Hand-over note, visit to a builder of trailers and farm machinery

They weld long frames in their own hall and want six-axis industrial robot arms, each serving two work tables from one spot. They run the robots three shifts a day with their own fitters and pay for every repair. Other operators have asked for the same, so plan for 200 a year.

What they need:
- Reach 3.1 m to the wrist centre, with 16 kg at the tool flange. The tool's centre of gravity lies up to 150 mm in front of the flange and 100 mm off its axis.
- A 12 kg wire feeder also rides on the arm, near the elbow.
- The whole arm swings through a full circle. The tool tilts at least 100° either way and turns at least five turns either way before it has to unwind.
- At least 130°/s on the three main axes and 450°/s at the wrist.
- Repeatability ±0.1 mm.
- Mass 680 kg, which is what their lifting gear and plinths were planned for. The plinths are 900 mm wide and will be drilled to suit us.
- Tool flange to ISO 9409-1-63-4-M6. Supply 400 V from a separate cabinet, with the floor cables arriving behind the robot.
- Grinding dust, spatter and hosing down: IP65.
- Their fitters must be able to change any motor, and any cable that flexes, with the arm standing in its cell. After a crash they expect to replace small parts, not housings.

Price: the middle of the market. They compare repair bills as closely as the purchase price.

Our works has the usual machine builder's range: machining, gear cutting, sheet metal, welding, plastics, printing, painting and assembly. Foundries, forges, extruders, heat treaters and electronics suppliers are within reach.

The designer's answer:

**What hangs on each axis**

The worst pose is the arm stretched out level. The tool's centre of gravity is then up to 2.92 m from the shoulder axis, so the payload alone asks 16 × 9.81 × 2.92 = 458 N m. With the links, motors and wire feeder I estimate 2700 N m at the shoulder and 820 N m at the elbow, both still to be tested. At the wrist, the tool's centre of gravity is up to √(240² + 100²) = 260 mm from the bend axis: 16 × 9.81 × 0.26 = 41 N m.

**Reach without a counterweight**

1. *Links.* The shoulder axis stands 445 mm in front of the swing axis. The upper arm is 1015 mm. The forearm line runs 270 mm above the elbow and is 1626 mm long. Reach is 445 + 1015 + √(270² + 1626²) = 3108 mm. Two equal links of about 1330 mm would put the elbow 315 mm farther out, and each 50 kg there would add 155 N m at the shoulder.

2. *No balancer.* A counterweight 0.6 m behind the shoulder would need 2700 / (9.81 × 0.6) = 459 kg, which the mass target rules out. The shoulder motor carries the load through its reducer.

3. *Iron below, aluminium above.* Base, turret deck, shoulder housing and upper arm are ductile iron. Elbow housing, forearm root and forearm are aluminium A356, because their weight loads both shoulder and elbow. The forearm is a box of 150 × 146 mm with 7 mm walls. Taken as a plain box from its rear flange to the wrist centre, 1032 mm away, it sags about 0.14 mm under 34 kg of wrist and payload hung there.

**Five tool turns with no cable to wind up**

4. *Wrist motors at the elbow.* Three motors near the wrist would add 3 × 3.8 × 9.81 × 1.65 = 185 N m to the elbow's 820, against 1100 rated, and the cables of the bend and twist motors would wind up with the roll. So the motors sit on one plate behind the forearm root. They drive three concentric steel tubes of 46, 30.2 and 15.9 mm, and no cable crosses axes 4 to 6. Roll and twist each get ±2700°, or 7.5 turns.

5. *Into the wrist.* The outer tube turns a strain wave reducer at the forearm's tip. The inner two end in bevel pairs. From each, three spur gears (28, 60 and 44 teeth) run down one cheek of the fork to the bend and twist drives. Steady bearings hold the bend tube at 900 mm and the twist tube at 650 mm from the elbow housing's face.

**A full circle, and still a hard stop**

6. *Swing stop.* A fixed lug of 30 mm against a sleeved pin of 56 mm at 305 mm radius would take 86 / 305 rad = 16° out of the circle. A dog that gives way 19° to either side restores the full ±180°.

7. *Crash parts.* The long swing and shoulder pins are soft S355, so they bend and are then replaced. The elbow's pin crushes a polyamide block.

**Cables through three moving joints**

8. *Swing and elbow* have hollow reducers with a steel guard tube for the harness. Their motors stand beside them and drive through gears.

9. *Shoulder.* A hollow reducer here would need another gear stage. The 7 kW motor plugs straight into a solid reducer instead, and three cables roll round it in separate lanes. The bend radius is 68 mm, 7.5 times the thickest cable. A cover in the back of the housing opens onto the loop while the arm stays on.

**Torque and speed, axis by axis**

Main axes are limited to 0.8 of motor torque × ratio; the wrist is limited by its reducers.

| Axis | Ratio | 0.8 (wrist 0.6) × motor × ratio | Reducer | Rated | Holding load |
|---|---|---|---|---|---|
| 1 | 140 | 2016 N m | 2550 | 1600 | none, acceleration only |
| 2 | 162 | 3888 N m | 4400 | 3700 | 2700 |
| 3 | 144 | 1152 N m | 1200 | 1100 | 820 |
| 4 | 59 | 85 N m | 51 | 51 | 41, plus the hand |
| 5 | 52 | 75 N m | 50 | 50 | 41, plus the hand |
| 6 | 58 | 84 N m | 37 | 37 | 16 |

The shoulder motor turns at 150 / 6 × 162 = 4050 rpm of its 4500, and the twist motor at 550 / 6 × 58.2 = 5335 of 6000.

10. *Bearings and bolts.* The swing reducer's own bearing carries the turret. The static tilting moment is 2700 + 305 × 9.81 × 0.445 = 4030 N m plus the turret's own offset, against 12,700 allowed. In a shoulder crash, though, the stop pin's 68 kN at 255 mm tilt it with at least 17,300 N m. Unless the reducer's maker allows that as a single shock, the pin must yield at less force or the reducer must be larger. Even at 17,300 N m, with the arm pointing over one floor stud and the opposite one holding alone, that stud pulls 17,300 / 0.692 = 25 kN. An M24 yields at 85 kN even in class 4.6, so four on a 584 mm circle do. At the shoulder, twelve M16 at 110 kN hold 12 × 110 × 0.15 × 0.095 = 18.8 kN m by friction, against a peak of 8. The dowel there only clocks the joint.

**Making 200 a year**

- *Large housings:* sand cast with cores, then milled. Patterns pay at this number, and welded boxes with these ribs and bosses would need long welding and stress relief. Outer faces carry draft and bearing seats carry machining stock.
- *Tilting housing:* investment cast in A356, since it is small and round on several sides.
- *Wrist body and motor plate:* milled from 6061. The plate's motor bores, bearing seat, rim and dowel features are sized in one set-up, because three gear meshes depend on them.
- *Gears:* 16MnCr5, turned, hobbed and case-hardened. Bores and journals are ground here; a gear shop grinds the flanks.
- *Tubes:* drawn steel with broached splines, which slide together at the wrist.
- *Covers:* laser-cut aluminium where flat, a spun aluminium pot over the elbow motor, and vacuum-formed ABS at the rear.
- *Bought:* motors with brakes and absolute encoders, reducers, bevel gears, bearings, seals, connectors, cable entries and warning plates.

**Assembly and service**

1. Base with connector panel, guard tube, swing reducer and wheel.
2. Turret deck and shoulder housing, joined on the bench and lowered on. Then swing motor, stop dog and hood.
3. Shoulder reducer, cable guides, harness loop, shoulder motor and upper arm.
4. Elbow housing with its reducer and motor. Then the forearm root with the three shafts and the motor plate.
5. Forearm, roll reducer and wrist. Shims set the bevel gears.
6. Oil, grease, covers with their warning plates, and zeroing with a gauge between reamed seats.

The swing motor comes out through the hood's lid. The shoulder motor is outside, the elbow motor is under its pot, and the wrist motors are behind the rear cover. Each pinion is smaller than its motor's pilot bore, so it comes out with the motor.

**Check against the brief**

- Reach 3.1 m: met, 3108 mm.
- 16 kg plus 12 kg: met for holding, on the estimated loads. The hand's weight acts within 90 mm of the bend axis, and would have to exceed 10 kg to use up the 9 N m left there. Acceleration times are to be tested.
- Full-circle swing: met, ±180°. Tilt: met, ±120°. Tool turns: met, 7.5 either way.
- Speeds: met, 150°/s on the slowest main axis and 500°/s at the wrist.
- Repeatability ±0.1 mm: to be tested, and at risk. With 0.2 mm of backlash, as at the elbow, the swing gears would give 0.2 / 112 / 35 × 3108 = 0.16 mm at full reach. They are ground for 0.1 mm instead, which leaves 0.08 mm. Swing reducer and motor have h6 pilots in H6 bores, with 0.07 and 0.04 mm of play at most. A motor must still go in without setting the mesh. Wheel and pinion add 0.06 mm of play on their seats, the bores' distance 0.04 and the gears' run-out 0.05, so the backlash can shift by 0.26 × tan 20° = 0.095 mm. The motor's shaft may also run out against its pilot, usually by up to 0.1 mm at this size, which makes the shift 0.36 × tan 20° = 0.13 mm. That is more than the backlash, so at the worst the gears bind even cold. Whether every motor goes in without setting, and whether the gears stay free when warm, is to be tested. The other way, 0.23 mm of backlash becomes 0.18 mm at full reach, so the risk remains. A split, sprung pinion cut for more backlash could cure both, but isn't in the model yet. The swing can't be released without it, or else closer fits and less run-out.
- Mass 680 kg: missed. The links add up to about 740 kg, 9% over, mostly the iron that I chose for stiffness. Their lifting gear was planned for 680, so 60 kg must go: the upper arm has to be A356 as well. In its present form it would then weigh 43 kg instead of 114, and the robot about 669, so base and deck can stay as they are. The 11 kg in hand must cover whatever the softer metal needs. Sag and the seats of pins and screws have to be worked out again first, since 110 kN under an M16 head is more than A356 bears, and the stop pins' seats must survive a crash.
- Plinth 900 mm wide: met in width, the foot is 800 mm across. From front to back the base takes 997 mm with its connector box, and the plugs stand out behind that, so the plinths' length must be checked.
- Tool flange, 400 V and rear cable entry: met, with four M6 on 63 mm, 400 V motors and both plugs on the base's rear panel.
- IP65: to be tested. The base is open below, so its joint with the plinth must be sealed. Spatter needs a trial of its own on the ABS covers and outer seals.
- Motor and cable changes in the cell: provided for, to be tried with fitters. The arm must be propped or slung first, and for a wrist motor the tool too, because each brake comes out with its motor. Warning plates on the loop cover beside the shoulder motor, on the elbow motor's pot and on the rear cover say so, and give the 2700 and 820 N m against which shoulder and elbow have to be held. The load test must confirm both figures before the plates are printed. The gear oil must be drained before the roll motor comes out, because its bore lies below the oil level.
- Crash repair: to be tested, once the swing reducer's tilting moment is settled. Pins, sleeves and blocks are replaceable. After an elbow crash the rear cover's edge and the forearm root must also be inspected.
- Three-shift life: to be tested. First the hours of reducers, gears and bearings have to be worked out from the buyer's work cycle, which we must ask for.
- Price: not costed, and neither are the repair bills. Both sums are due before release.

Other weak spots: the drive tubes should first whirl near 5800 rpm, only about 1.3 times the fastest tube's speed. They have to be run up to full speed, and the steady bearings moved if they shake. Base, hood, stop dog and forearm root may hold small casting voids, so the first castings must be checked.

The lighter upper arm is not in the model that follows. It can't be released without it.

design.py (build123d, millimetres) builds the pieces and their assembly, and ends with product, the parts list, where each made piece names the folder of its shop programs. Part 1 of 6:

FILE: design.py
"""Six-axis long-reach industrial arm: 16 kg at 3108 mm."""

import math
from functools import cache
from typing import NamedTuple

from build123d import *


# ---------------------------------------------------------------- axes
SHOULDER_X, SHOULDER_Z = 445, 895
UPPER_ARM, ELBOW_RISE, FOREARM, FLANGE_X = 1015, 270, 1626, 90
ELBOW_Z = SHOULDER_Z + UPPER_ARM
FOREARM_Z = ELBOW_Z + ELBOW_RISE
WRIST_X = SHOULDER_X + FOREARM
RANGE = {1: (-180, 180), 2: (-60, 125), 3: (-90, 80), 4: (-2700, 2700), 5: (-120, 120), 6: (-2700, 2700)}

# ---------------------------------------------------------------- shop sizes
STOCK, DRAFT, LEAD_IN, REAM_STOCK, REAM_ROOM = 3, 1.5, 0.5, 0.3, 1
CAST_GAP = 6  # between sand-cast walls that pass each other
PILOT_PLAY, WIDE_PILOT_PLAY, BEARING_FIT, SEAT_PLAY, PRESS_FIT, SHRINK_FIT, BOND_GAP = 0.04, 0.1, 0.01, 0.02, 0.02, 0.03, 0.06
PITCH = {3: 0.5, 4: 0.7, 5: 0.8, 6: 1, 8: 1.25, 10: 1.5, 12: 1.75, 16: 2, 20: 2.5}
TAP_DRILL = {3: 2.5, 4: 3.3, 5: 4.2, 6: 5, 8: 6.8, 10: 8.5, 12: 10.2, 16: 14, 20: 17.5}
CLEAR = {3: 3.4, 4: 4.5, 5: 5.5, 6: 6.6, 8: 9, 10: 11, 12: 13.5, 16: 17.5}
CAP_HEAD = {3: (5.5, 2.5), 4: (7, 3), 5: (8.5, 4), 6: (10, 5), 8: (13, 6), 10: (16, 8), 12: (18, 10), 16: (24, 14)}  # ISO 4762: head, key
BUTTON_HEAD = {3: (5.7, 1.65, 2), 4: (7.6, 2.2, 2.5), 5: (9.5, 2.75, 3), 6: (10.5, 3.3, 4), 8: (14, 4.4, 5)}  # ISO 7380: head, height, key
BEARING = {6205: (25, 52, 15), 6701: (12, 18, 4), 6702: (15, 21, 4), 6706: (30, 37, 4), 6800: (10, 19, 5), 6801: (12, 21, 5),
           6806: (30, 42, 7), 6808: (40, 52, 7), 6811: (55, 72, 9), 6900: (10, 22, 6), 6907: (35, 55, 10)}
THIN = (6701, 6800, 6801, 6806, 6808, 6811)  # pressed on their shafts only; the outer ring slides into its seat, with retaining compound
RELIEF = 0.05  # a side, between the bearing seats of a shaft
CLIP_GROOVE, CLIP_T, CLIP_PLAY = {10: 9.6, 12: 11.5, 22: 23}, 1, 0.1  # DIN 471 for shafts of 10 and 12, DIN 472 for a bore of 22
SHIM_T, SEAL_TIGHT, CAP_TIGHT = 0.5, 0.1, 0.3  # a shim as drawn, which is picked at assembly; the rim of a lip seal, and of an end cap, over its bore
KEY_W, KEY_L, KEY_SUNK = 4, 14, 1.6  # DIN 6885 A
GAUGE_D, GAUGE_DEEP = 6, 6  # reamed seats on both sides of each axis, which the zeroing gauge joins
CORD, GROOVE_DEEP, GROOVE_WIDE = 3, 2.3, 3.8  # O-rings of the reducers
MOTOR_CORD, RECESS_DEEP, RECESS_WIDE = 2, 1.5, 2.7  # O-rings round the motors' pilots
SHAFT_PLAY = 0.02  # of a keyed gear that a set screw holds
SLOT_PLAY, SLOT_TRAVEL, SLOT_DEEP = 0.02, 1, 16  # a dowel that only clocks stands in a radial slot: play across it, room to each end, depth
SEATED = 0.8  # of a flat rubber gasket's thickness
LIMITER_D, LIMITER_L, LIMITER_FLANGE, LIMITER_HOLE = 9, 6, 1.5, 9.5  # flanged spacers, which hold a cover at its height over a foam gasket
MID = (0, 0)


class Cut(NamedTuple):
    """Round cuts made from the side `way`, from one level along that axis to another. Spots are (y, z), (x, z) or (x, y).
    drill, tap, ream: holes; gauge: reamed to its floor; pocket: milled; seat: milled to H7, or to H6 for the swing reducer and its motor, with a lead-in; spigot, neck: the ring from d out to `other`.
    groove: the same ring, for an O-ring. For a pocket or seat, `other` is the diameter that is open already."""
    kind: str
    way: str
    spots: tuple
    d: float
    start: float
    end: float
    other: float = 0


class Motor(NamedTuple):
    frame: float
    length: float
    pilot: float
    pcd: float
    screw: int
    flange: float
    shaft: float
    reach: float
    key: float
    kg: float
    pilot_length: float


class Stop(NamedTuple):
    """A stop pin, and the polyurethane sleeve that damps it, if it has one."""
    d: float
    length: float
    sunk: float
    tight: float
    sleeve: float = 0
    sleeve_length: float = 0


def sin(degrees):
    return math.sin(math.radians(degrees))


def cos(degrees):
    return math.cos(math.radians(degrees))


def journal_r(number):
    return (BEARING[number][0] + BEARING_FIT) / 2


def seat_r(number):
    return (BEARING[number][1] + (SEAT_PLAY if number in THIN else -BEARING_FIT)) / 2


def polar(radius, angle, centre=MID):
    return centre[0] + radius * cos(angle), centre[1] + radius * sin(angle)


def ring(pcd, count, first=0, centre=MID):
    return tuple(polar(pcd / 2, first + 360 * k / count, centre) for k in range(count))


def grid(firsts, seconds):
    return tuple((a, b) for a in firsts for b in seconds)


def moved(spots, by):
    return tuple((a + by[0], b + by[1]) for a, b in spots)


# ---------------------------------------------------------------- motors, gears and ratios
MOTOR_1 = Motor(180, 285, 114.3, 200, 12, 18, 32, 58, 10, 21, 4)
MOTOR_2 = Motor(190, 335, 180, 215, 12, 20, 38, 80, 10, 30, 4)
MOTOR_3 = Motor(130, 215, 110, 145, 8, 12, 22, 55, 8, 11, 4)
MOTOR_W = Motor(80, 175, 70, 90, 5, 8, 19, 40, 6, 3.8, 4)
MAIN_MODULE, ROOT_MODULE, WRIST_MODULE = 2, 1.5, 1.25
# The deck's bores for the swing reducer and its motor are H6, for pilots of h6, and their distance is held to 0.02 either way
BACKLASH, MOTOR_BACKLASH = 0.025, 0.05  # of each gear, in modules; the motors' pinions and their wheels, which pilots centre, have more, except at the swing
# A gear shop grinds the flanks to DIN 6 after hardening; this shop has no such machine, and no step lists it
SWING_TEETH, ELBOW_TEETH, ROOT_TEETH = (28, 112), (22, 88), (44, 52)  # pinion, wheel
CROSS_TEETH, IDLER_TEETH, BEND_TEETH = 28, 60, 44
CROWN_TEETH, BEVEL_TEETH, OUTER_MODULE, INNER_MODULE = 30, 20, 1.5, 1
RATIO_1, RATIO_2, RATIO_3, RATIO_4, RATIO_5, RATIO_6 = 35, 162, 36, 50, 41, 47  # the bought reducers
SPLINE_MODULE, SPLINE_PLAY, SPLINE_NECK, FUNNEL, CHIP_ROOM = 0.5, 0.04, 9, 2, 5  # involute splines that slide together
SWING_OFFSET, ELBOW_OFFSET = MAIN_MODULE * sum(SWING_TEETH) / 2, MAIN_MODULE * sum(ELBOW_TEETH) / 2
ROOT_OFFSET = ROOT_MODULE * sum(ROOT_TEETH) / 2
# Each stop is met 2 degrees beyond its axis's range, and holds the drive's peak torque. In a crash at full speed the long, soft pins of axes 1 and 2 bend, and are then renewed:
# the swing pin takes 3.6 kJ in 36 degrees at 40 kN, a shoulder pin 1.65 kJ in 26 degrees at 68 kN. Dog, arm pin and seats bear these forces without yielding.
# The elbow's pin crushes a polyamide block, which is then renewed.
STOP = {1: Stop(42, 252, 70, 0.05, 56, 50), 2: Stop(36, 150, 74, 0.05, 48, 40), 3: Stop(25, 52, 28, 0.04), "arm": Stop(36, 100, 60, 0.05)}

# ---------------------------------------------------------------- base (levels above the floor)
FOOT_R, LIP_R, NECK_R, LIP_Z, NECK_Z, BASE_WALL = 400, 335, 235, 292, 450, 7
SEAT_1_Z, OUTPUT_1_Z, CUP_Z, PLATE_1_Z = 370, 364, 352, 340
OUTPUT_1_D, CASE_1_D, PILOT_1_D, TUBE_1_D, TUBE_WALL, TUBE_RIM = 294, 390, 330, 76, 3, 7
BOX_X, BOX_HALF, BOX_SLOPE, BOX_FACE = -597, 250, 22, 390
PANEL = Plane((BOX_X, 0, 0), x_dir=(0, -1, 0), z_dir=(-cos(BOX_SLOPE), 0, sin(BOX_SLOPE)))
PANEL_SIZE, PANEL_MID, PANEL_T, PANEL_PAD = (440, 290), 215, 10, 2.5  # on a milled pad
PANEL_WINDOW, PANEL_GROOVE, PANEL_GROOVE_DEEP = (364, 224), (2, 14), 3.5  # the panel's groove, from the window's edge, holds a foam frame
PANEL_SCREWS = grid((-207, -69, 69, 207), (PANEL_MID - 135, PANEL_MID + 135)) + grid((-207, 207), (PANEL_MID,))
PLUGS, PLUG_SIZE, PORT_D = ((140, 230), (20, 230)), (96, 160, 120), 50
PLUG_SCREWS, PLUG_CUTOUT = grid((-35, 35), (-90, 90)), (72, 130)
ENTRY_POSTS, POST_L, ENTRY_PLATE_T = tuple(spot for plug in PLUGS for spot in moved(((0, -80), (0, 80)), plug)), 50, 8
# The robot is lowered over four M24 studs that stand 285 out of the floor; each well takes a washer, a nut and its socket.
ANCHOR_PCD, ANCHOR_D, PILLAR_D, WELL_D, WELL_DEEP = 584, 28, 52, 56, 44
ANCHORS = ring(ANCHOR_PCD, 4, 45)
OUTPUT_1_PCD, DRAIN_1_R, DRAIN_1_ANGLE, DRAIN_1_Z = 230, 134, 120, 330
OUTPUT_1_SCREWS, OUTPUT_1_DOWEL, DRAIN_1_AT = ring(OUTPUT_1_PCD, 12, 15), polar(OUTPUT_1_PCD / 2, 0), polar(DRAIN_1_R, DRAIN_1_ANGLE)
BASE_CLAMPS, DOG_R, STOP_1_Z = ring(390, 4, 22.5), 305, 200
STOP_BAY, STOP_BAY_Y, STOP_BAY_WALL = ((40, 192), (120, 300)), 255, 9  # in which the swing pin can bend: half its width at two levels, and its back
BASE_RIBS, BASE_RIB_T, BASE_RIB_EDGE = 8, 8, ((128, PLATE_1_Z + 1), (320, 215))
BOX_WALL, BASE_EARTH, BASE_EARTH_Z = 1.4 * BASE_WALL, (-160, 200), -50  # on a tab behind the window

# ---------------------------------------------------------------- turret deck, stop dog and hood
DECK_R, DECK_LOW, DECK_TOP, PAD_Z, DECK_WALL = 262, 455, 540, 545, 9
DECK_PLAN = ((-DECK_R, -329, DECK_R - 2), (447, -166, 100), (458, 205, 40), (180, 272, 200), (-196, 272, 45), (-DECK_R, 130, 150))
CASE_1_Z, REDUCER_1_TOP, GEAR_1_Z, GEAR_1_W, ROOF_1_Z = 470, 480, 488, 22, 522
MOTOR_1_AT = (0, SWING_OFFSET)
CASE_1_SCREWS = tuple(polar(180, 135 + 30 * k) for k in range(10))
DECK_RING, DECK_RIBS, DECK_RIB_TIP = (158, 202), {-118: 30, -45: 42, 29: 34}, 14  # ribs: y, and thickness where they leave the ring
GEAR_1_SCREWS, HUB_1_D, GEAR_1_BORE = ring(110, 6), 130, 90
FOOT_SCREWS = grid((225, 280, 360, 415), (-85, -5))
FOOT_DOWELS = ((252, -45), (388, -45))
CASE_1_SEAT, FOOT_SEAT = 527, 511  # under the screw heads
FILL_1_Z, DECK_EARTH, DECK_CLAMP = 500, (100, -85), (-205, -110)
# The robot is lifted folded, shoulder at -60 and elbow at 80 on their brakes, by three M16 swivel eyes and a hook 3.2 m above its foot: one eye on the deck, two on the upper arm's front.
# Its centre of gravity then hangs 80 mm inside the slings, which carry 0.55, 0.20 and 0.26 of its weight and touch nothing. Flush plugs close the threads.
DECK_EYE, EYE_SIZE, EYE_DEEP, EYE_PLUG_L = (250, 222), 16, 24, 10
HOOD_BOX, HOOD_TOP, HOOD_WALL, HOOD_LUG = (-160, 196, -114, 254), 864, 5, 12
HOOD_ROOM_DRAFT = DRAFT + 0.6  # the wall thickens toward the risers
HOOD_MID = ((HOOD_BOX[0] + HOOD_BOX[1]) / 2, (HOOD_BOX[2] + HOOD_BOX[3]) / 2)
HOOD_RIM, HOOD_RIM_T, HOOD_LID_T = 21, 10, 2.5
HOOD_LID_SCREWS = moved(grid((-83, 83), (-162, 162)) + grid((-156, 156), (-83, 83)), HOOD_MID)
HOOD_SCREWS = grid((-178,), (-90, 170)) + grid((214,), (80, 210))
HARNESS_PORT, MOTOR_2_PORT, MOTOR_2_PORT_D, BATTERY_PORT = (-4, 795), (130, 795), 40, (0, -38)
BATTERY_BOX, BATTERY_AT, BATTERY_WALL = (130, 120, 64), (-26, 792), 3
BATTERY_SCREWS = grid((-51, 51), (-46, 46))
BRACKET_HALF, BRACKET_LEG, BRACKET_Y, BRACKET_H, BRACKET_BAR = 140, 34, (-208, -118), 112, 34
BRACKET_SCREWS = grid((-123, 123), (-163,))
DOG_PIVOT, DOG_POST_Y, DOG_TOP, DOG_LOW, DOG_HALF, DOG_DEEP, DOG_BAR_Y, DOG_SWING = (0, -143), -325, 622.5, 385, 32, 70, -212, 19
DOG_LUG, PIVOT_SUNK, REST_PAD_AT, PAD_D, PAD_H, PAD_STUD = (30, 40, 40), 35, (-189, 590), 30, 25, 20  # the lug: across, along, high
BUSH, PIVOT_TIGHT = (30, 34, 25), 0.04  # the bush: bore, outside, length
# A pad that 900 N press against the bracket holds the dog with 14 N m; the swing's acceleration throws it with 9 at most.
DOG_BRAKE_AT, DOG_BRAKE_D, DOG_PAD_T = (0, -176), 21, 8
SPRING_WIRE, SPRING_D, SPRING_COILS, SPRING_FREE, SPRING_FITTED = 4, 20, 3.5, 33, 28
BOARD_SIZE, BOARD_T, SPACER_H = (96, 46), 1.6, 10
BOARD_HOLES = grid((-43, 43), (-18, 18))
TURRET_BOARD_AT = (-124, -45)

# ---------------------------------------------------------------- shoulder housing (from axis 2)
BARREL_R, BARREL_Y, BARREL_PARTING, BARREL_WALL = 210, (-118, 36), -66, 11
SHOULDER_FOOT, SHOULDER_STOCK = PAD_Z - SHOULDER_Z, 4
PEDESTAL = ((-245, SHOULDER_FOOT - SHOULDER_STOCK, 8), (-5, SHOULDER_FOOT - SHOULDER_STOCK, 8), (2, -150), (-130, 125), (-245, 10, 100))
PEDESTAL_POCKET = ((-230, -312, 15), (-22, -312, 15), (-15, -215, 12), (-110, -190, 60), (-170, -155, 20), (-230, -155, 15))
OUTPUT_Y, ARM_FACE_Y = -130, -125  # faces of both main reducers' outputs and of the upper arm
CASE_2_Y, PILOT_2_END, MOTOR_2_Y, OUTPUT_2_D, CASE_2_D, PILOT_2_D = -60, 12, 40, 244, 295, 244
HUB_2_D, SHAFT_END_GAP = 60, 2  # the reducer's input runs in a bearing of its own, and the motor's shaft ends short of its bore's floor
CASE_2_SCREWS, OUTPUT_2_SCREWS, OUTPUT_2_DOWEL = ring(274, 16, 11.25), ring(190, 12, 15), polar(95, 0)
LOOP_R, LOOP_ROOM, LANE_W, LANE_WALL = (161.5, 174.5, 187.5), (150, 199), 11, 2  # each cable of the rolling loop has a lane of its own
GUIDE_Y, GUIDE_SPAN, GUIDE_FIRST = (-123, -112, 20), 45, 33.75  # rim, shallow floor and deep floor; the angle that a segment takes, and the middle of the first
GUIDE_TAB_R, GUIDE_TAB_T = 139, 18
VISE_FLAT, VISE_FLAT_Z = 6, 143  # the top of the barrel's back is set in, so that it fits the vise
LOOP_WINDOW, LOOP_LAND, LOOP_LAND_Y = ((156, 193), -12, 22), ((146, 203), -19, 29), BARREL_Y[1] - 1.5  # in the back wall: radii, from, to
LOOP_COVER_SCREWS = tuple(polar(r, angle) for r, angle in grid((161, 188), (-15.5, 25.5)))
SHOULDER_OIL, SHOULDER_CLAMPS = grid((0,), (-112, 112)), ring(350, 4, 45)
ZERO_2_ANGLE, ZERO_2_R, ZERO_2_Y, MOUTH_SEAL_D, MOUTH_SEAL_STEP = 58, 225, -90, 404, 5
STOP_2_R, STOP_2_ANGLE, STOP_2_GAP, STOP_2_BOSS_R, EAR_Y, EAR_BACK_Y = 255, 70, 11.5, 32, BARREL_PARTING + 2, BARREL_Y[1] - 6
STOP_2_PIN = polar(STOP_2_R, STOP_2_ANGLE)
BUFFERS_2 = (polar(STOP_2_R, STOP_2_ANGLE - RANGE[2][0] + STOP_2_GAP), polar(STOP_2_R, STOP_2_ANGLE - RANGE[2][1] - STOP_2_GAP))

# ---------------------------------------------------------------- upper arm (from axis 2)
ARM_FOOT_R, ARM_RING_R, ARM_HEAD_R, ARM_BACK_R, ARM_FAR_Y, ARM_WALL = 206, 216, 137, 2600, -152, 7.5
HEAD = (0, UPPER_ARM)
ARM_FRONT = ((108, 1000), (40, 660, 1400), (42, 300, 480), (188, 80))
ARM_SIDE, ARM_SIDE_TILT = ((-262, 1250), (-288, 760, 3000), (-354, 135, 260), (-294, 20, 200), (-272, -330)), 24  # the outer face: y, z
FOOT_POCKET_R, HEAD_POCKET_R, HEAD_BAY, FLOOR_Y, LID_Y, LID_T = 190, 122, ((-56, 905), 92), -158, -204, 2
FOOT_PORT, FOOT_PORT_D, FOOT_RAMP, FOOT_RAMP_Y = polar(172, 104), 54, polar(172, 111), -141
FOOT_LID_SCREWS = ring(310, 4, 60)
HEAD_LID_SCREWS = (polar(105, 30, HEAD), polar(105, 150, HEAD), (14, 893), (-124, 925))
ARM_WINDOWS, WINDOW_D, WINDOW_PCD, WINDOW_Y = ((-85, 350), (-88, 660)), 130, 154, -156
ARM_CLAMPS = grid((-30, 30), (0,)) + ((-100, 872), (-40, 845))
CLAMP_SCREWS, CABLE_Y, CABLE_PITCH = grid((-38, 38), (0,)), -184, 16
OUTPUT_3_D, TUBE_3_D = 200, 60
OUTPUT_3_SCREWS, OUTPUT_3_DOWEL = ring(150, 12, 15), polar(75, 0)
STOP_3_R, STOP_3_GAP, ARM_EARTH = 117, 18, (-105, 950)
LID_SEAL = 6.5  # wider than the gap round each lid
ARM_EYE_X, ARM_EYE_Y, ARM_EYE_SLOPES = 73, -250, {275: 21.5, 840: -11}  # height of each lifting thread, and the slope of the front face there
ARM_EYES = [Plane((ARM_EYE_X, ARM_EYE_Y, z), x_dir=(0, 1, 0), z_dir=(cos(slope), 0, sin(slope))) for z, slope in ARM_EYE_SLOPES.items()]

# ---------------------------------------------------------------- elbow housing (from axis 3)
ELBOW_FRONT, ELBOW_TOP, ELBOW_LOW, ELBOW_NEAR, ELBOW_FAR, CONE_R, ELBOW_WALL = 288, 474, -206, -145, 196, 196, 8
ELBOW_REAR, CHEEK_FLAT = -196, -195  # two narrow flats on which the housing stands while it is milled
BACK_SLOPE, BACK_AT = 34, (-115, 105)
BACK = Plane((BACK_AT[0], 0, BACK_AT[1]), x_dir=(0, -1, 0), z_dir=(-cos(BACK_SLOPE), 0, sin(BACK_SLOPE)))
BACK_COVER = ((-176, -14, 45), (130, 20, 45), (198, 235, 200), (100, 412, 110), (-176, 420, 45))
BACK_RIM, BACK_CROWN, BACK_T = 24, 58, 3.2
BACK_SCREWS = ((-130, 3), (-15, 16), (95, 29), (162, 160), (147, 302), (30, 402), (-130, 407), (-164, 290), (-164, 150))
LEDGE, LEDGE_Z = ((118, 0), (122, -172, 22), (278, -172, 22), (282, 0)), (424, 446)
LEDGE_TAB, LEDGE_TAB_Y = ((96, 440, 3), (130, 432), (130, 448), (96, 447, 3)), (-100, -158)
LEDGE_HOLES = grid((150, 252), (-150,))
CASE_3_Y, CASE_3_D, PILOT_3_D, GEAR_3_Y, GEAR_3_W, ROOF_3_Y, MOTOR_3_Y = -75, 250, 200, -32, 18, -2, 28
MOTOR_3_AT, HUB_3_D, GEAR_3_BORE = (ELBOW_OFFSET, 0), 100, 72
CASE_3_SCREWS, GEAR_3_SCREWS, ELBOW_OIL = ring(228, 12, 25), ring(86, 6), grid((30,), (-83, 83))
SEGMENT_ENDS, SEGMENT_SCREWS = (RANGE[3][1] + STOP_3_GAP - 90, RANGE[3][0] - STOP_3_GAP + 270), CASE_3_SCREWS[:5]  # the ends count to the middles of its buffers
SEGMENT_R, SEGMENT_T, SEGMENT_SUNK, SEGMENT_PAD = (103, 128), 20, 10, 40
GREASE_3_Y, FILL_3_Z, ZERO_3_AT = -20, -40, (156, 0)
POT_AT, POT_D, POT_DEEP, POT_T, POT_PCD = (84, 14), 264, 62, 2.5, 292
FOREARM_AT, MOTOR_PLATE_D, MOTOR_PLATE_HALF = (0, ELBOW_RISE), 330, 8
CONE_PCD, CONE_FLANGE = 360, 16
CONE_SCREWS, CONE_DOWEL = ring(CONE_PCD, 8, 22.5), polar(CONE_PCD / 2, 90)
ARM_RELIEF = ((-60, 35), 150, ARM_FAR_Y + CAST_GAP)  # where the arm's back passes, up to the end of the buffer's stroke: centre, radius, level
HEAD_ROOM_R = ARM_HEAD_R + CAST_GAP - 2  # at the floor of the recess in which the arm's head turns; its draft adds the rest
ELBOW_CLAMPS = ((141, 418), (142, 123))
CHEEK_SLOPE = 20
CHEEK = Plane((0, *polar(CONE_R, 180 + CHEEK_SLOPE, FOREARM_AT)), x_dir=(1, 0, 0), z_dir=(0, -cos(CHEEK_SLOPE), -sin(CHEEK_SLOPE)))
BLANK_AT, BLANK_SIZE, BLANK_T = (208, -30), (128, 56), 3
BLANK_SCREWS, BLANK_PORTS, BLANK_PORT_D = grid((-58, 58), (-20, 20)), grid((-22, 22), (0,)), 25

# ---------------------------------------------------------------- forearm root and drive shafts (from the elbow housing's face)
ROOT_X, ROOT_END, COLLAR_R, COLLAR_PILOT = SHOULDER_X + ELBOW_FRONT, 306, 94, 120
ROOT_SKIN = ((CONE_R - 1, 14, 8), (127, 109, 4), (103, 110, 3), (101, 172, 4), (77, 174, 5), (76, 258, 30), (COLLAR_R, 280, 10))  # radius, x
ROOT_LUG = (142, 171, 90, 112)
COLLAR_SCREWS, COLLAR_DOWEL = tuple(polar(86, 90 * k + side) for k in range(4) for side in (-10, 10)), polar(82, 45)
PLATE_PCD, ROOT_CLAMPS, ROOT_MOUTH_R, PLATE_RING = 312, ring(102, 4, 45), 140, 288
PLATE_SCREWS, PLATE_DOWELS = ring(PLATE_PCD, 6, 0), ring(PLATE_PCD, 2, 30)
WRIST_MOTOR_ANGLE = {4: 270, 5: 30, 6: 150}
ROOT_GEAR_X, ROOT_GEAR_W = {6: 12, 5: 28, 4: 52}, 12
ROOT_BEARING_X, ROOT_SEAL_X, ROOT_PORT_R, OIL_LEVEL = 68, 94, 150, -35  # with the forearm level, the wheels dip 5.5 into the oil
ROOT_PORTS = {"vent": 45, "level": math.degrees(math.asin(OIL_LEVEL / ROOT_PORT_R)), "drain": 270}
WHEEL_SEAL, WHEEL_CAP, SEAL_ROOM = {4: (42, 52, 4), 5: (32, 42, 4)}, (22, 4), 4.5  # in the rear of each wheel, on the collar of the next
DRIVE_TUBE, WHEEL_BORE = {4: (46, 40), 5: (30.16, 24), 6: (15.88, 10)}, {4: 45, 5: 29.5, 6: 15}  # outside (the inner two are 1 3/16 and 5/8 inch), bore
SPLINE_TEETH, SPLINE_L, STEADY = {4: 81, 5: 49, 6: 21}, {4: 24, 5: 26, 6: 14}, {5: 6706, 6: 6702}  # the bend spline enters before the twist spline
TUBE_START, WHEEL_END, STEADY_X = {4: 66, 5: 42, 6: 6}, {4: 105, 5: 63.5, 6: 39.5}, {5: 900, 6: 650}  # the bend tube's steady bearing carries its front end
ELBOW_BOARD_AT, JUNCTION_AT, JUNCTION_ANGLE, PLATE_EARTH = (0, 120), polar(122, 330), 60, (60, -122)
JUNCTION_SCREWS = (polar(36, JUNCTION_ANGLE, JUNCTION_AT), polar(-36, JUNCTION_ANGLE, JUNCTION_AT))

# ---------------------------------------------------------------- forearm and wrist (from the wrist centre)
BEAM_START, BEAM_TIP, BEAM_HALF_Y, BEAM_HALF_Z, BEAM_WALL, BEAM_FLANGE = ROOT_X + ROOT_END - WRIST_X, -149, 75, 73, 7, 14
BEAM_NOSE, BEAM_BOSS_X = -335, -505
OUTPUT_4_X, CASE_4_X, REDUCER_4_END, CASE_4_D, PILOT_4_D, OUTPUT_4_D = -185, -222, -240, 110, 90, 86
CASE_4_SCREWS = ring(101, 12, 15)
OUTPUT_4_SCREWS = tuple(polar(38.5, 90 * k + side) for k in (1, 3) for side in (-24, 0, 24))
SPIGOT_END = {4: -278, 5: -318, 6: -345}
HUB_D, BLOCK_X, BLOCK_HALF, EAR_R, CROTCH_X, FORK_Y, GEAR_FLOOR_Y, WRIST_Y, SIDE_T = 108, (-146, -56), 54, 41, -93, 62.5, 74, 86, 4
IDLER_X = -WRIST_MODULE * (IDLER_TEETH + BEND_TEETH) / 2
CROSS_X = IDLER_X - WRIST_MODULE * (IDLER_TEETH + CROSS_TEETH) / 2
SPUR_Y, SLEEVE_Y, SLEEVE_D, SLEEVE_FLANGE, BEVEL_PIN_Y, BEVEL_BORE = (75.5, 83.5), 36, 35, 3, 30, 8
SIDE_SCREWS = grid((-134,), (-42, 42)) + grid((-72,), (-47.5, 47.5)) + grid((-22,), (-32, 32)) + ((35.5, 0),)
SLEEVE_LOCKS, PILOT_SLEEVE_D, PILOT_SLEEVE_Y = ((CROSS_X, -50), (CROSS_X, 50), (0, -66.5), (0, 66.5)), 25, 57
BEVEL_PORT, CHEEK_PORTS, MITRE_PORT = (CROSS_X, 28), grid((-90,), (-79, 79)), (10, 0)  # for grease
MAIN_BEARING_X, BEND_SHAFT_SEAL, TWIST_SHAFT_SEAL = -150, (28, 38, 7), (12, 16, 3)
IDLER_RIM, IDLER_HUB = 1, (28, 1.5)  # the shoulder behind its bearing, and the hub for its circlip
IDLER_TIGHT, IDLER_PIN_PLAY = 0.015, 0.01  # the turning ring is gripped (N6); the standing one slides on its pin (g6), between a shoulder and a circlip
HAND_R, HAND_X, HAND_HALF, HAND_HUB_R = 65, (-20, 69), 61, 46
CASE_5_Y, CASE_5_END, CASE_5_D, PILOT_5_D, OUTPUT_5_D, OUTPUT_5_PCD, CASE_5_SCREWS = 42.5, 22.5, 70, 57, 50, 42, ring(64, 8, 22.5)
OUTPUT_5_SCREWS = tuple(polar(OUTPUT_5_PCD / 2, angle) for angle in range(0, 360, 30) if angle % 180 != 90)
OUTPUT_5_DOWEL, PULL_DOWEL_D, PULL_DOWEL_L, TRUNNION_SEAL = polar(OUTPUT_5_PCD / 2, 270), 5, 18, 7
CASE_6_X, CASE_6_END, OUTPUT_6_X, CASE_6_D, PILOT_6_D, OUTPUT_6_D = 50, 37, 72, 80, 62, 58
CASE_6_SCREWS, OUTPUT_6_SCREWS = ring(71, 6, 30), ring(28, 6, 0)
FLANGE_D, FLANGE_RIM, FLANGE_PCD, FLANGE_RECESS = 114, 80, 63, 40  # ISO 9409-1-63-4-M6

# ---------------------------------------------------------------- harness
HARNESS, MOTOR_2_CABLES, TRUNK_D = (9, 8, 8), ((17, -5), (6, 8)), 9  # wrist power, elbow power, signal; the shoulder's two, each with its offset in the port; the base's signal cable
SWING_CABLES = (MOTOR_2_CABLES[0][0], 15, TRUNK_D, *HARNESS[:2])  # shoulder power, swing power, signal, wrist power, elbow power
LOOP_ENTRY, LOOP_EXIT = (-86, -100, -113), (109, 104, 100)  # for the three cables: height at the port, angle at the arm's foot
GUARD_1_SPOTS, GUARD_3_SPOTS = ring(40, 5), ((-14, 0), (2, -12), (6, 12), (19, 0))
PANEL_SPOTS, EARTH_SPOT, ENTRY_T = ((-10, -7), (-7, 11), MID, (10, 7), (9, -8)), (0, -20), 12  # in the order of SWING_CABLES
EARTH_D, GROMMET_TIGHT, CLAMP_TIGHT = 4, 1.04, 1.055  # a free grommet, and the spread loop clamp, are this many times their hole


# ---------------------------------------------------------------- sketches and features
PLANES = {"X": Plane.YZ, "Y": Plane.XZ, "Z": Plane.XY}


def along(way):
    return Vector(*(float(way[-1] == axis) for axis in "XYZ")) * (-1 if way[0] == "-" else 1)


def point(way, level, spot=MID):
    return Vector({"X": (level, *spot), "Y": (spot[0], level, spot[1]), "Z": (*spot, level)}[way[-1]])


def on(way, level, spot=MID, spin=0):
    """The place of a round piece whose z axis points that way."""
    return Plane(point(way, level, spot), x_dir=(0, 1, 0) if way[-1] == "X" else (1, 0, 0), z_dir=along(way)).location * Rot(0, 0, spin)


def facing(axis, angle):
    """For cuts that run radially toward an axis: spots are (across, along the axis), and levels are radii."""
    outward = point(axis, 0, polar(1, angle))
    return Plane((0, 0, 0), x_dir=along("+" + axis).cross(outward), z_dir=outward)


def corners(points, closed=True):
    """For each pair of a point and its corner radius: where the line arrives, the middle of the arc, and where it leaves."""
    found = []
    for k, (here, radius) in enumerate(points):
        if not radius or not closed and k in (0, len(points) - 1):
            found.append((here, None, here))
            continue
        back, ahead = ((points[n % len(points)][0] - here).normalized() for n in (k - 1, k + 1))
        half = back.get_angle(ahead) / 2
        reach = radius * cos(half) / sin(half)
        found.append((here + back * reach, here + (back + ahead).normalized() * (radius / sin(half) - radius), here + ahead * reach))
    return found


def outline(points):
    """A sketch through (x, y) or (x, y, corner radius)."""
    found, edges = corners([(Vector(p[0], p[1]), p[2] if len(p) > 2 else 0) for p in points]), []
    for (arrive, middle, leave), (following, _, _) in zip(found, found[1:] + found[:1]):
        if middle is not None:
            edges.append(Edge.make_three_point_arc(arrive, middle, leave))
        if (following - leave).length > 1e-6:
            edges.append(Edge.make_line(leave, following))
    return upward(Face(Wire(edges)))


def upward(face):
    return face if face.normal_at().Z > 0 else -face


def disc(radius, centre=MID):
    return Face(Wire.make_circle(radius, Plane((*centre, 0))))


def box(x0, x1, y0, y1, radius=0):
    return outline([(x0, y0, radius), (x1, y0, radius), (x1, y1, radius), (x0, y1, radius)])


def merged(first, *others):
    return upward(Face(Wire(first.fuse(*others).clean().faces()[0].outer_wire().edges())))


def inset(face, by):
    return upward(Face(face.outer_wire().offset_2d(-by)))


def holed(sketch, *holes):
    """A sketch with round holes, each given as (spots, diameter)."""
    return upward(sketch.cut(*(disc(d / 2, spot) for spots, d in holes for spot in spots)).faces()[0])


def framed(sketch, window):
    return upward(sketch.cut(window).faces()[0])


def hull(centre_a, radius_a, centre_b, radius_b):
    """Two circles and the tangents between them."""
    heading = math.degrees(math.atan2(centre_b[1] - centre_a[1], centre_b[0] - centre_a[0]))
    spread = math.degrees(math.acos((radius_a - radius_b) / math.dist(centre_a, centre_b)))
    a = [polar(radius_a, heading + turn, centre_a) for turn in (spread, 180, -spread)]
    b = [polar(radius_b, heading + turn, centre_b) for turn in (-spread, 0, spread)]
    return upward(Face(Wire([Edge.make_three_point_arc(*a), Edge.make_line(a[2], b[0]), Edge.make_three_point_arc(*b), Edge.make_line(b[2], a[0])])))


def dowel_slot(d, spot, centre=MID):
    """For a dowel that clocks a piece about this centre, and leaves its distance free; the spot counts from the centre."""
    heading = math.degrees(math.atan2(spot[1], spot[0]))
    inner, outer = (polar(math.hypot(*spot) + side * SLOT_TRAVEL, heading, centre) for side in (-1, 1))
    return hull(inner, (d + SLOT_PLAY) / 2, outer, (d + SLOT_PLAY) / 2)


def sector(radii, first, last, corner=0):
    """The part of a ring between two angles."""
    inner, outer = ([polar(r, angle) for angle in (first, (first + last) / 2, last)] for r in radii)
    face = Face(Wire([Edge.make_three_point_arc(*outer), Edge.make_line(outer[2], inner[2]), Edge.make_three_point_arc(*inner[::-1]), Edge.make_line(inner[0], outer[0])]))
    return upward(face.fillet_2d(corner, face.vertices()) if corner else face)


def prism(sketch, axis, start, end, draft=0):
    """The sketch extruded along an axis from one level to another, narrowing by the draft."""
    face, run = (PLANES[axis[-1]] * sketch).moved(Location(point(axis, start))), point(axis, end - start)
    if not draft:
        return Solid.extrude(face, run)
    face = face if face.normal_at().dot(run) > 0 else -face
    straight = Solid.extrude(face, run)
    return straight.draft([f for f in straight.faces() if abs(f.normal_at().dot(run.normalized())) < 1e-6], Plane(face.center(), z_dir=run), draft)


def parted(sketch, axis, low, parting, high, draft=DRAFT):
    """An extrusion with draft to both sides of its parting."""
    return prism(sketch, axis, parting, low, draft).fuse(prism(sketch, axis, parting, high, draft)).clean().solid()


def turned(profile, axis="Z", spot=MID):
    """A profile of (radius, level) revolved about an axis."""
    return Solid.revolve(Plane.XZ * outline(profile), 360, Axis.Z).moved(on("+" + axis[-1], 0, spot))


def rod(axis, spot, d, start, end, d_end=None):
    return turned([(0, start), (d / 2, start), ((d_end or d) / 2, end), (0, end)], axis, spot)


def boss(axis, spot, d, free, root):
    """A cast boss, d across at its free end."""
    return rod(axis, spot, d, free, root, d + 2 * abs(root - free) * sin(2))


def tools_of(cut):
    """What one Cut takes away."""
    inward, r = math.copysign(1, cut.end - cut.start), cut.d / 2
    if cut.kind == "tap":
        core, bottom = TAP_DRILL[cut.d] / 2, cut.end + inward * 3 * PITCH[cut.d]
        profile = [(0, cut.start), (r, cut.start), (r, cut.end), (core, cut.end), (core, bottom), (0, bottom)]
    elif cut.kind == "ream":
        core, bottom = r - REAM_STOCK / 2, cut.end + inward * REAM_ROOM
        profile = [(0, cut.start), (r, cut.start), (r, cut.end), (core, cut.end), (core, bottom), (0, bottom)]
    elif cut.kind == "seat":
        profile = [(0, cut.start), (r + LEAD_IN, cut.start), (r, cut.start + inward * LEAD_IN), (r, cut.end), (0, cut.end)]
    elif cut.kind == "spigot":
        profile = [(r - LEAD_IN, cut.start), (cut.other / 2, cut.start), (cut.other / 2, cut.end), (r, cut.end), (r, cut.start + inward * LEAD_IN)]
    elif cut.kind in ("neck", "groove"):
        profile = [(r, cut.start), (cut.other / 2, cut.start), (cut.other / 2, cut.end), (r, cut.end)]
    else:
        profile = [(0, cut.start), (r, cut.start), (r, cut.end), (0, cut.end)]
    return [turned(profile, cut.way, spot) for spot in cut.spots]


def machine(*cuts, plane=None):
    """Takes the cuts out of the part that is being built; with a plane, they are given on that slanted face."""
    if cuts:
        remove(*(tool.moved(plane.location) if plane else tool for cut in cuts for tool in tools_of(cut)))


def remove(*solids):
    add(list(solids), mode=Mode.SUBTRACT)


def keep(solid):
    add(solid, mode=Mode.INTERSECT)


def gauge_seat(way, spot, level):
    return Cut("gauge", way, (spot,), GAUGE_D, level, level + GAUGE_DEEP * (1 if way[0] == "-" else -1))


def port(way, spot, size, outside, inside):
    """A grease passage with the thread for its plug."""
    thread_end = outside + math.copysign(size + 2 * round(PITCH[size]), inside - outside)
    return Cut("tap", way, (spot,), size, outside, thread_end), Cut("drill", way, (spot,), TAP_DRILL[size], thread_end, inside)


def backlash_of(module, teeth):
    return MOTOR_BACKLASH if module in (MAIN_MODULE, ROOT_MODULE) and teeth not in SWING_TEETH else BACKLASH


def flank(teeth, radius, module, backlash=BACKLASH):
    """Half the angle that an involute tooth of 20 degrees takes at this radius."""
    involute = lambda angle: math.tan(angle) - angle
    base = module * teeth / 2 * cos(20)
    return math.degrees((math.pi / 2 - backlash) / teeth + involute(math.radians(20)) - involute(math.acos(min(base / radius, 1))))


@cache
def gear_sketch(module, teeth):
    """Spur teeth, the first on +x."""
    pitch_r, backlash = module * teeth / 2, backlash_of(module, teeth)
    root, tip = pitch_r - 1.25 * module, pitch_r + module
    low = max(pitch_r * cos(20), root + 0.35 * module)
    radii, step, edges = (low, (low + tip) / 2, tip), 360 / teeth, []
    foot = min(flank(teeth, low, module, backlash) + math.degrees(0.25 * module / root), 0.46 * step)
    for middle in (step * k for k in range(teeth)):
        rise, fall = ([polar(r, middle + side * flank(teeth, r, module, backlash)) for r in radii] for side in (-1, 1))
        edges += [Edge.make_line(polar(root, middle - foot), rise[0]), Edge.make_three_point_arc(*rise), Edge.make_line(rise[2], fall[2]),
                  Edge.make_three_point_arc(*fall[::-1]), Edge.make_line(fall[0], polar(root, middle + foot)),
                  Edge.make_line(polar(root, middle + foot), polar(root, middle + step - foot))]
    return upward(Face(Wire(edges)))


def tip_r(module, teeth):
    return module * (teeth + 2) / 2


def cut_teeth(module, teeth, start, end):
    """Hobs the gaps into the blank that is being built."""
    remove(prism(disc(tip_r(module, teeth) + 2).cut(gear_sketch(module, teeth)).faces()[0], "Z", start, end))


def spline_r(teeth):
    """Root and tip of a splined shaft."""
    return SPLINE_MODULE * (teeth - 2.5) / 2, tip_r(SPLINE_MODULE, teeth)


def spline_end(teeth, end, length, inward):
    """The profile of a splined end, from its chamfered tip to the neck in which the hob runs out."""
    root, tip = spline_r(teeth)
    return [(r, end + inward * z) for r, z in ((root - 0.2, 0), (tip, FUNNEL), (tip, length), (root - 0.1, length), (root - 0.1, length + SPLINE_NECK))]


def spline_bore(teeth):
    """The corners of the broach that cuts a splined bore."""
    root, tip = spline_r(teeth)
    rise = [(r, flank(teeth, r, SPLINE_MODULE, -SPLINE_PLAY / SPLINE_MODULE)) for r in (root + 0.25, tip - 0.4, tip + 0.1)]
    return [polar(r, 360 * k / teeth + side * half) for k in range(teeth) for side in (-1, 1) for r, half in rise[::-side]]


def meshing(teeth, mate_teeth, heading):
    """How far a gear is turned to mesh with an unturned mate, from which it lies at that heading."""
    return heading + 180 + 180 / teeth + heading * mate_teeth / teeth


def keyway(width, reach, start, end):
    return prism(box(0, reach, -width / 2, width / 2), "Z", start, end)


def key_outline(middle, length=KEY_L):
    return hull((0, middle - (length - KEY_W) / 2), KEY_W / 2, (0, middle + (length - KEY_W) / 2), KEY_W / 2)


def key_slot(middle, low, high, length=KEY_L):
    """A round-ended slot on the +x side of a shaft along z."""
    return prism(key_outline(middle, length), "X", low, high)


def motor_seat(way, spot, m, face, end, open_d=0):
    """The recess for a motor's O-ring, and under it the seat of its pilot."""
    floor = face + math.copysign(RECESS_DEEP, end - face)
    return Cut("pocket", way, (spot,), m.pilot + 2 * RECESS_WIDE, face, floor, open_d), Cut("seat", way, (spot,), m.pilot, floor, end, open_d)


def entry_screws(port_d, angle):
    return ring(port_d + 32, 2, angle)


def groove(axis, bore, level, inward):
    """A face groove for an O-ring of that bore."""
    low = bore / 2
    return turned([(low, level), (low + GROOVE_WIDE, level), (low + GROOVE_WIDE, level + inward * GROOVE_DEEP), (low, level + inward * GROOVE_DEEP)], axis)


# ---------------------------------------------------------------- base
def connector_box(wall, low):
    """The wedge behind the base, or the room in it."""
    rear_wall = BOX_WALL if wall else 0
    at = lambda up, forward: (BOX_X + up * sin(BOX_SLOPE) + forward * cos(BOX_SLOPE), up * cos(BOX_SLOPE) - forward * sin(BOX_SLOPE))
    foot = at((low + rear_wall * sin(BOX_SLOPE)) / cos(BOX_SLOPE), rear_wall)
    nose = at(BOX_FACE - wall, 250)
    with BuildPart() as part:
        add(prism(outline([foot, (*at(BOX_FACE - wall, rear_wall), 8), nose, (nose[0], low)]), "Y", -300, 300))
        keep(prism(box(-700, 0, wall - BOX_HALF, BOX_HALF - wall), "Z", low, 400, DRAFT))
        fillet([e for e in part.edges() if e.center().Z > 0 and abs(e.center().Y) > 200 and e.center().X < nose[0] - 10], 6)
    return part.part


def round_panel(size, grown, corner):
    """A rectangle about the middle of the connector panel."""
    w, h = (side / 2 + grown for side in size)
    return box(-w, w, PANEL_MID - h, PANEL_MID + h, corner)


def panel_window(grown=0):
    return round_panel(PANEL_WINDOW, grown, 10 + grown)


def stop_bay(grown):
    (low_half, low), (half, high) = STOP_BAY
    vee = outline([(-half, high + 20), (-half, high), (-low_half, low, 12), (low_half, low, 12), (half, high), (half, high + 20)])
    return prism(inset(vee, -grown) if grown else vee, "Y", NECK_R, FOOT_R + 20) & prism(box(-200, 200, STOP_BAY_Y - grown, 500), "Z", high + 30, low - 30, DRAFT)


@cache
def base_body():
    skin = [(0, -STOCK), (FOOT_R, -STOCK), (FOOT_R - 1, 32, 30), (372, 140, 600), (LIP_R + 1, 248, 12), (LIP_R - 1, LIP_Z, 8), (NECK_R + 2, LIP_Z, 8),
            (NECK_R - 2, NECK_Z, 3), (NECK_R - 11, NECK_Z, 3), (NECK_R - 14, CUP_Z, 8), (OUTPUT_1_D / 2 + 15, CUP_Z, 6), (OUTPUT_1_D / 2 + 11, SEAT_1_Z + STOCK), (0, SEAT_1_Z + STOCK)]
    with BuildPart() as part:
        add(turned(skin))
        remove(stop_bay(0))
        add(boss("Z", (0, DOG_R), STOP[1].d + 20, STOP_1_Z + STOCK, STOP_BAY[0][1] - 1))
        add(connector_box(0, -STOCK))
        add(prism(round_panel(PANEL_SIZE, 11, 22), "Z", -0.5, PANEL_PAD + STOCK, 90 - BOX_SLOPE + 2).moved(PANEL.location))
    return part.part

@cache
def base_room():
    room = [(0, -10), (FOOT_R - BASE_WALL, -10), (FOOT_R - BASE_WALL - 2, 30, 20), (372 - BASE_WALL, 138, 600), (LIP_R - BASE_WALL, 246, 12), (LIP_R - BASE_WALL - 2, LIP_Z - BASE_WALL, 5),
            (NECK_R - BASE_WALL + 1, LIP_Z - BASE_WALL, 12), (NECK_R - BASE_WALL - 2, PLATE_1_Z, 6), (0, PLATE_1_Z)]
    with BuildPart() as part:
        add(turned(room))
        add(connector_box(BASE_WALL, -10))
        remove(*(rod("Z", spot, PILLAR_D, -20, 300, PILLAR_D + 12) for spot in ANCHORS))
        remove(*(boss("Z", spot, WELL_D + 18, LIP_Z - WELL_DEEP - 14, 300) for spot in ANCHORS))
        remove(stop_bay(STOP_BAY_WALL), prism(hull((0, DOG_R), STOP[1].d / 2 + 12, (0, DOG_R + 45), 30), "Z", STOP_1_Z - STOP[1].sunk - 9, STOP_1_Z))
        add(prism(panel_window(), "Z", -BOX_WALL - 1, PANEL_PAD + STOCK + 1).moved(PANEL.location))
        remove(prism(hull(BASE_EARTH, 12, (-BOX_HALF, BASE_EARTH[1]), 16), "Z", BASE_EARTH_Z, BASE_EARTH_Z - 16).moved(PANEL.location))
        remove(prism(box(DRAIN_1_R - 16, NECK_R, -13, 13, 6), "Z", CUP_Z - 6, DRAIN_1_Z - 13, DRAFT).rotate(Axis.Z, DRAIN_1_ANGLE))  # round the grease drain
        rib = prism(outline([*BASE_RIB_EDGE, (BASE_RIB_EDGE[1][0] + 20, BASE_RIB_EDGE[1][1]), (BASE_RIB_EDGE[1][0] + 20, CUP_Z - 6), (BASE_RIB_EDGE[0][0], CUP_Z - 6)]), "Y", -BASE_RIB_T / 2, BASE_RIB_T / 2)
        remove(*(rib.rotate(Axis.Z, 360 * k / BASE_RIBS) for k in range(BASE_RIBS)))  # from the reducer's seat to the pillars and the skirt
    return part.part


DRAIN_RING, DRAIN_SIDE = 11, facing("Z", DRAIN_1_ANGLE)
PANEL_ENTRY_SCREWS = entry_screws(PORT_D, 90)
BASE_ENTRY_SCREWS = tuple(spot for plug in PLUGS for spot in moved(PANEL_ENTRY_SCREWS, plug))
BASE_JIG, BASE_GAUGE = (Cut("tap", "+Z", BASE_CLAMPS, 10, CUP_Z, CUP_Z - 16),), gauge_seat("-X", (0, NECK_Z - 25), 1.5 - NECK_R)
BASE_UNDER = (Cut("pocket", "-Z", ANCHORS, PILLAR_D + 6, -STOCK, 0), Cut("seat", "-Z", ANCHORS[::2], ANCHOR_D + 6, 0, 12))  # two seats for locating sleeves
BASE_TOP = (Cut("pocket", "+Z", (MID,), OUTPUT_1_D + 30, SEAT_1_Z + STOCK, SEAT_1_Z, OUTPUT_1_D - 20),
            Cut("seat", "+Z", (MID,), OUTPUT_1_D, SEAT_1_Z + STOCK, OUTPUT_1_Z),
            Cut("seat", "+Z", (MID,), TUBE_1_D + 2 * TUBE_RIM, OUTPUT_1_Z, OUTPUT_1_Z - 5),
            Cut("pocket", "+Z", (MID,), TUBE_1_D - 2, OUTPUT_1_Z - 5, PLATE_1_Z - 1),
            Cut("pocket", "+Z", (DRAIN_1_AT,), DRAIN_RING + 2 * RECESS_WIDE, OUTPUT_1_Z, OUTPUT_1_Z - RECESS_DEEP),
            Cut("pocket", "+Z", ANCHORS, WELL_D, LIP_Z, LIP_Z - WELL_DEEP),
            Cut("pocket", "+Z", ((0, DOG_R),), STOP[1].d + 24, STOP_1_Z + STOCK, STOP_1_Z),
            Cut("seat", "+Z", ((0, DOG_R),), STOP[1].d, STOP_1_Z, STOP_1_Z - STOP[1].sunk),
            Cut("drill", "+Z", ANCHORS, ANCHOR_D, LIP_Z - WELL_DEEP, -1),
            Cut("drill", "+Z", (DRAIN_1_AT,), 8, OUTPUT_1_Z - RECESS_DEEP, DRAIN_1_Z),
            Cut("tap", "+Z", OUTPUT_1_SCREWS, 12, OUTPUT_1_Z, PLATE_1_Z - 4))
BASE_SLOT = dowel_slot(12, OUTPUT_1_DOWEL)
BASE_PANEL = (Cut("tap", "+Z", PANEL_SCREWS, 6, PANEL_PAD, -BOX_WALL - 3), Cut("tap", "+Z", (BASE_EARTH,), 6, BASE_EARTH_Z, BASE_EARTH_Z - 11))
BASE_SIDE = (*port("+Z", (0, DRAIN_1_Z), 12, NECK_R + 1.5, DRAIN_1_R - 6), Cut("drill", "+Z", ((0, CUP_Z + 5),), 10, NECK_R + 1, NECK_R - 24))  # grease, and water from the cup


def make_base():
    with BuildPart() as part:
        add(base_body())
        remove(base_room())
        split(bisect_by=Plane.XY, keep=Keep.TOP)
        split(bisect_by=PANEL.offset(PANEL_PAD), keep=Keep.BOTTOM)
        machine(*BASE_JIG, *BASE_UNDER, *BASE_TOP, BASE_GAUGE)
        remove(prism(BASE_SLOT, "Z", OUTPUT_1_Z, OUTPUT_1_Z - SLOT_DEEP))
        machine(*BASE_PANEL, plane=PANEL)
        machine(*BASE_SIDE, plane=DRAIN_SIDE)
    return part.part


# ---------------------------------------------------------------- turret
# The turret is two castings, bolted and dowelled, each of which draws from the sand in one direction
DECK_PADS = ((-96, 96, -58, 236), (200, 440, BARREL_Y[0] - 4, BARREL_Y[1] + 4), (-146, 146, BRACKET_Y[0] - 6, -120))
TURRET_BOARD_HOLES = moved([(b, a) for a, b in BOARD_HOLES], TURRET_BOARD_AT)
MOTOR_1_SCREWS = ring(MOTOR_1.pcd, 4, 45, MOTOR_1_AT)


@cache
def deck_room():
    with BuildPart() as part:
        add(prism(inset(outline(DECK_PLAN), DECK_WALL), "Z", DECK_LOW - 2, DECK_TOP - 11, DRAFT))
        remove(boss("Z", MID, 2 * DECK_RING[1], CASE_1_Z - STOCK, DECK_TOP))
        remove(*(boss("Z", spot, 40, 508, DECK_TOP) for spot in FOOT_SCREWS), boss("Z", DECK_EYE, 44, 502, DECK_TOP))
        for y, t in DECK_RIBS.items():  # under the shoulder
            edge = ((130, t / 2), (240, t / 2), (470, DECK_RIB_TIP / 2))
            remove(prism(outline([(x, y + side * half) for side in (-1, 1) for x, half in edge[::-side]]), "Z", DECK_TOP, CASE_1_Z, DRAFT))
        remove(prism(box(-DECK_R - 10, -130, -14, 14), "Z", DECK_TOP, FILL_1_Z - 13, DRAFT))  # round the grease inlet
        add(turned([(0, DECK_LOW), (DECK_RING[0] + 2, DECK_LOW), (DECK_RING[0] - 2, ROOF_1_Z, 6), (0, ROOF_1_Z)]))
        remove(boss("Z", DOG_PIVOT, BUSH[0] + 18, PAD_Z - PIVOT_SUNK - 9, DECK_TOP))
        remove(*(boss("Z", spot, 40, 503, DECK_TOP) for spot in BRACKET_SCREWS), *(boss("Z", spot, 30, 512, DECK_TOP) for spot in (*HOOD_SCREWS, DECK_CLAMP)))
        remove(*(boss("Z", spot, 24, 514, DECK_TOP) for spot in MOTOR_1_SCREWS))
    return part.part


@cache
def deck_body():
    with BuildPart() as part:
        add(prism(outline(DECK_PLAN), "Z", DECK_LOW, DECK_TOP, DRAFT))
        fillet(part.edges().group_by(Axis.Z)[-1], 6)
        add([prism(box(*pad, 8), "Z", DECK_TOP - 1, PAD_Z + STOCK, 3) for pad in DECK_PADS])
    return part.part


DECK_PORT_D = TUBE_1_D + 4
DECK_ENTRY_SCREWS = entry_screws(DECK_PORT_D, 0)
DECK_JIG = (Cut("tap", "+Z", HOOD_SCREWS[:1], 8, DECK_TOP, DECK_TOP - 22), Cut("tap", "+Z", (*HOOD_SCREWS[1:], DECK_CLAMP), 8, DECK_TOP, 508), Cut("tap", "+Z", (DECK_EYE,), EYE_SIZE, DECK_TOP, DECK_TOP - EYE_DEEP),
            *port("-X", (0, FILL_1_Z), 12, 1 - DECK_R, 6 - DECK_RING[0]))
DECK_GAUGE = Cut("ream", "-X", ((0, DECK_LOW + 15),), GAUGE_D, 0.5 - DECK_R, DECK_WALL + 2 - DECK_R)
DECK_UNDER = (Cut("pocket", "-Z", (MID,), 2 * DECK_RING[1] + 4, CASE_1_Z - STOCK, CASE_1_Z, 2 * DECK_RING[0] - 4),
              Cut("seat", "-Z", (MID,), PILOT_1_D, CASE_1_Z, REDUCER_1_TOP + 2, 2 * DECK_RING[0] - 4),
              Cut("pocket", "-Z", FOOT_SCREWS, 30, FOOT_SEAT - 4, FOOT_SEAT),
              Cut("seat", "-Z", (MID,), 95, ROOF_1_Z, ROOF_1_Z + 12))
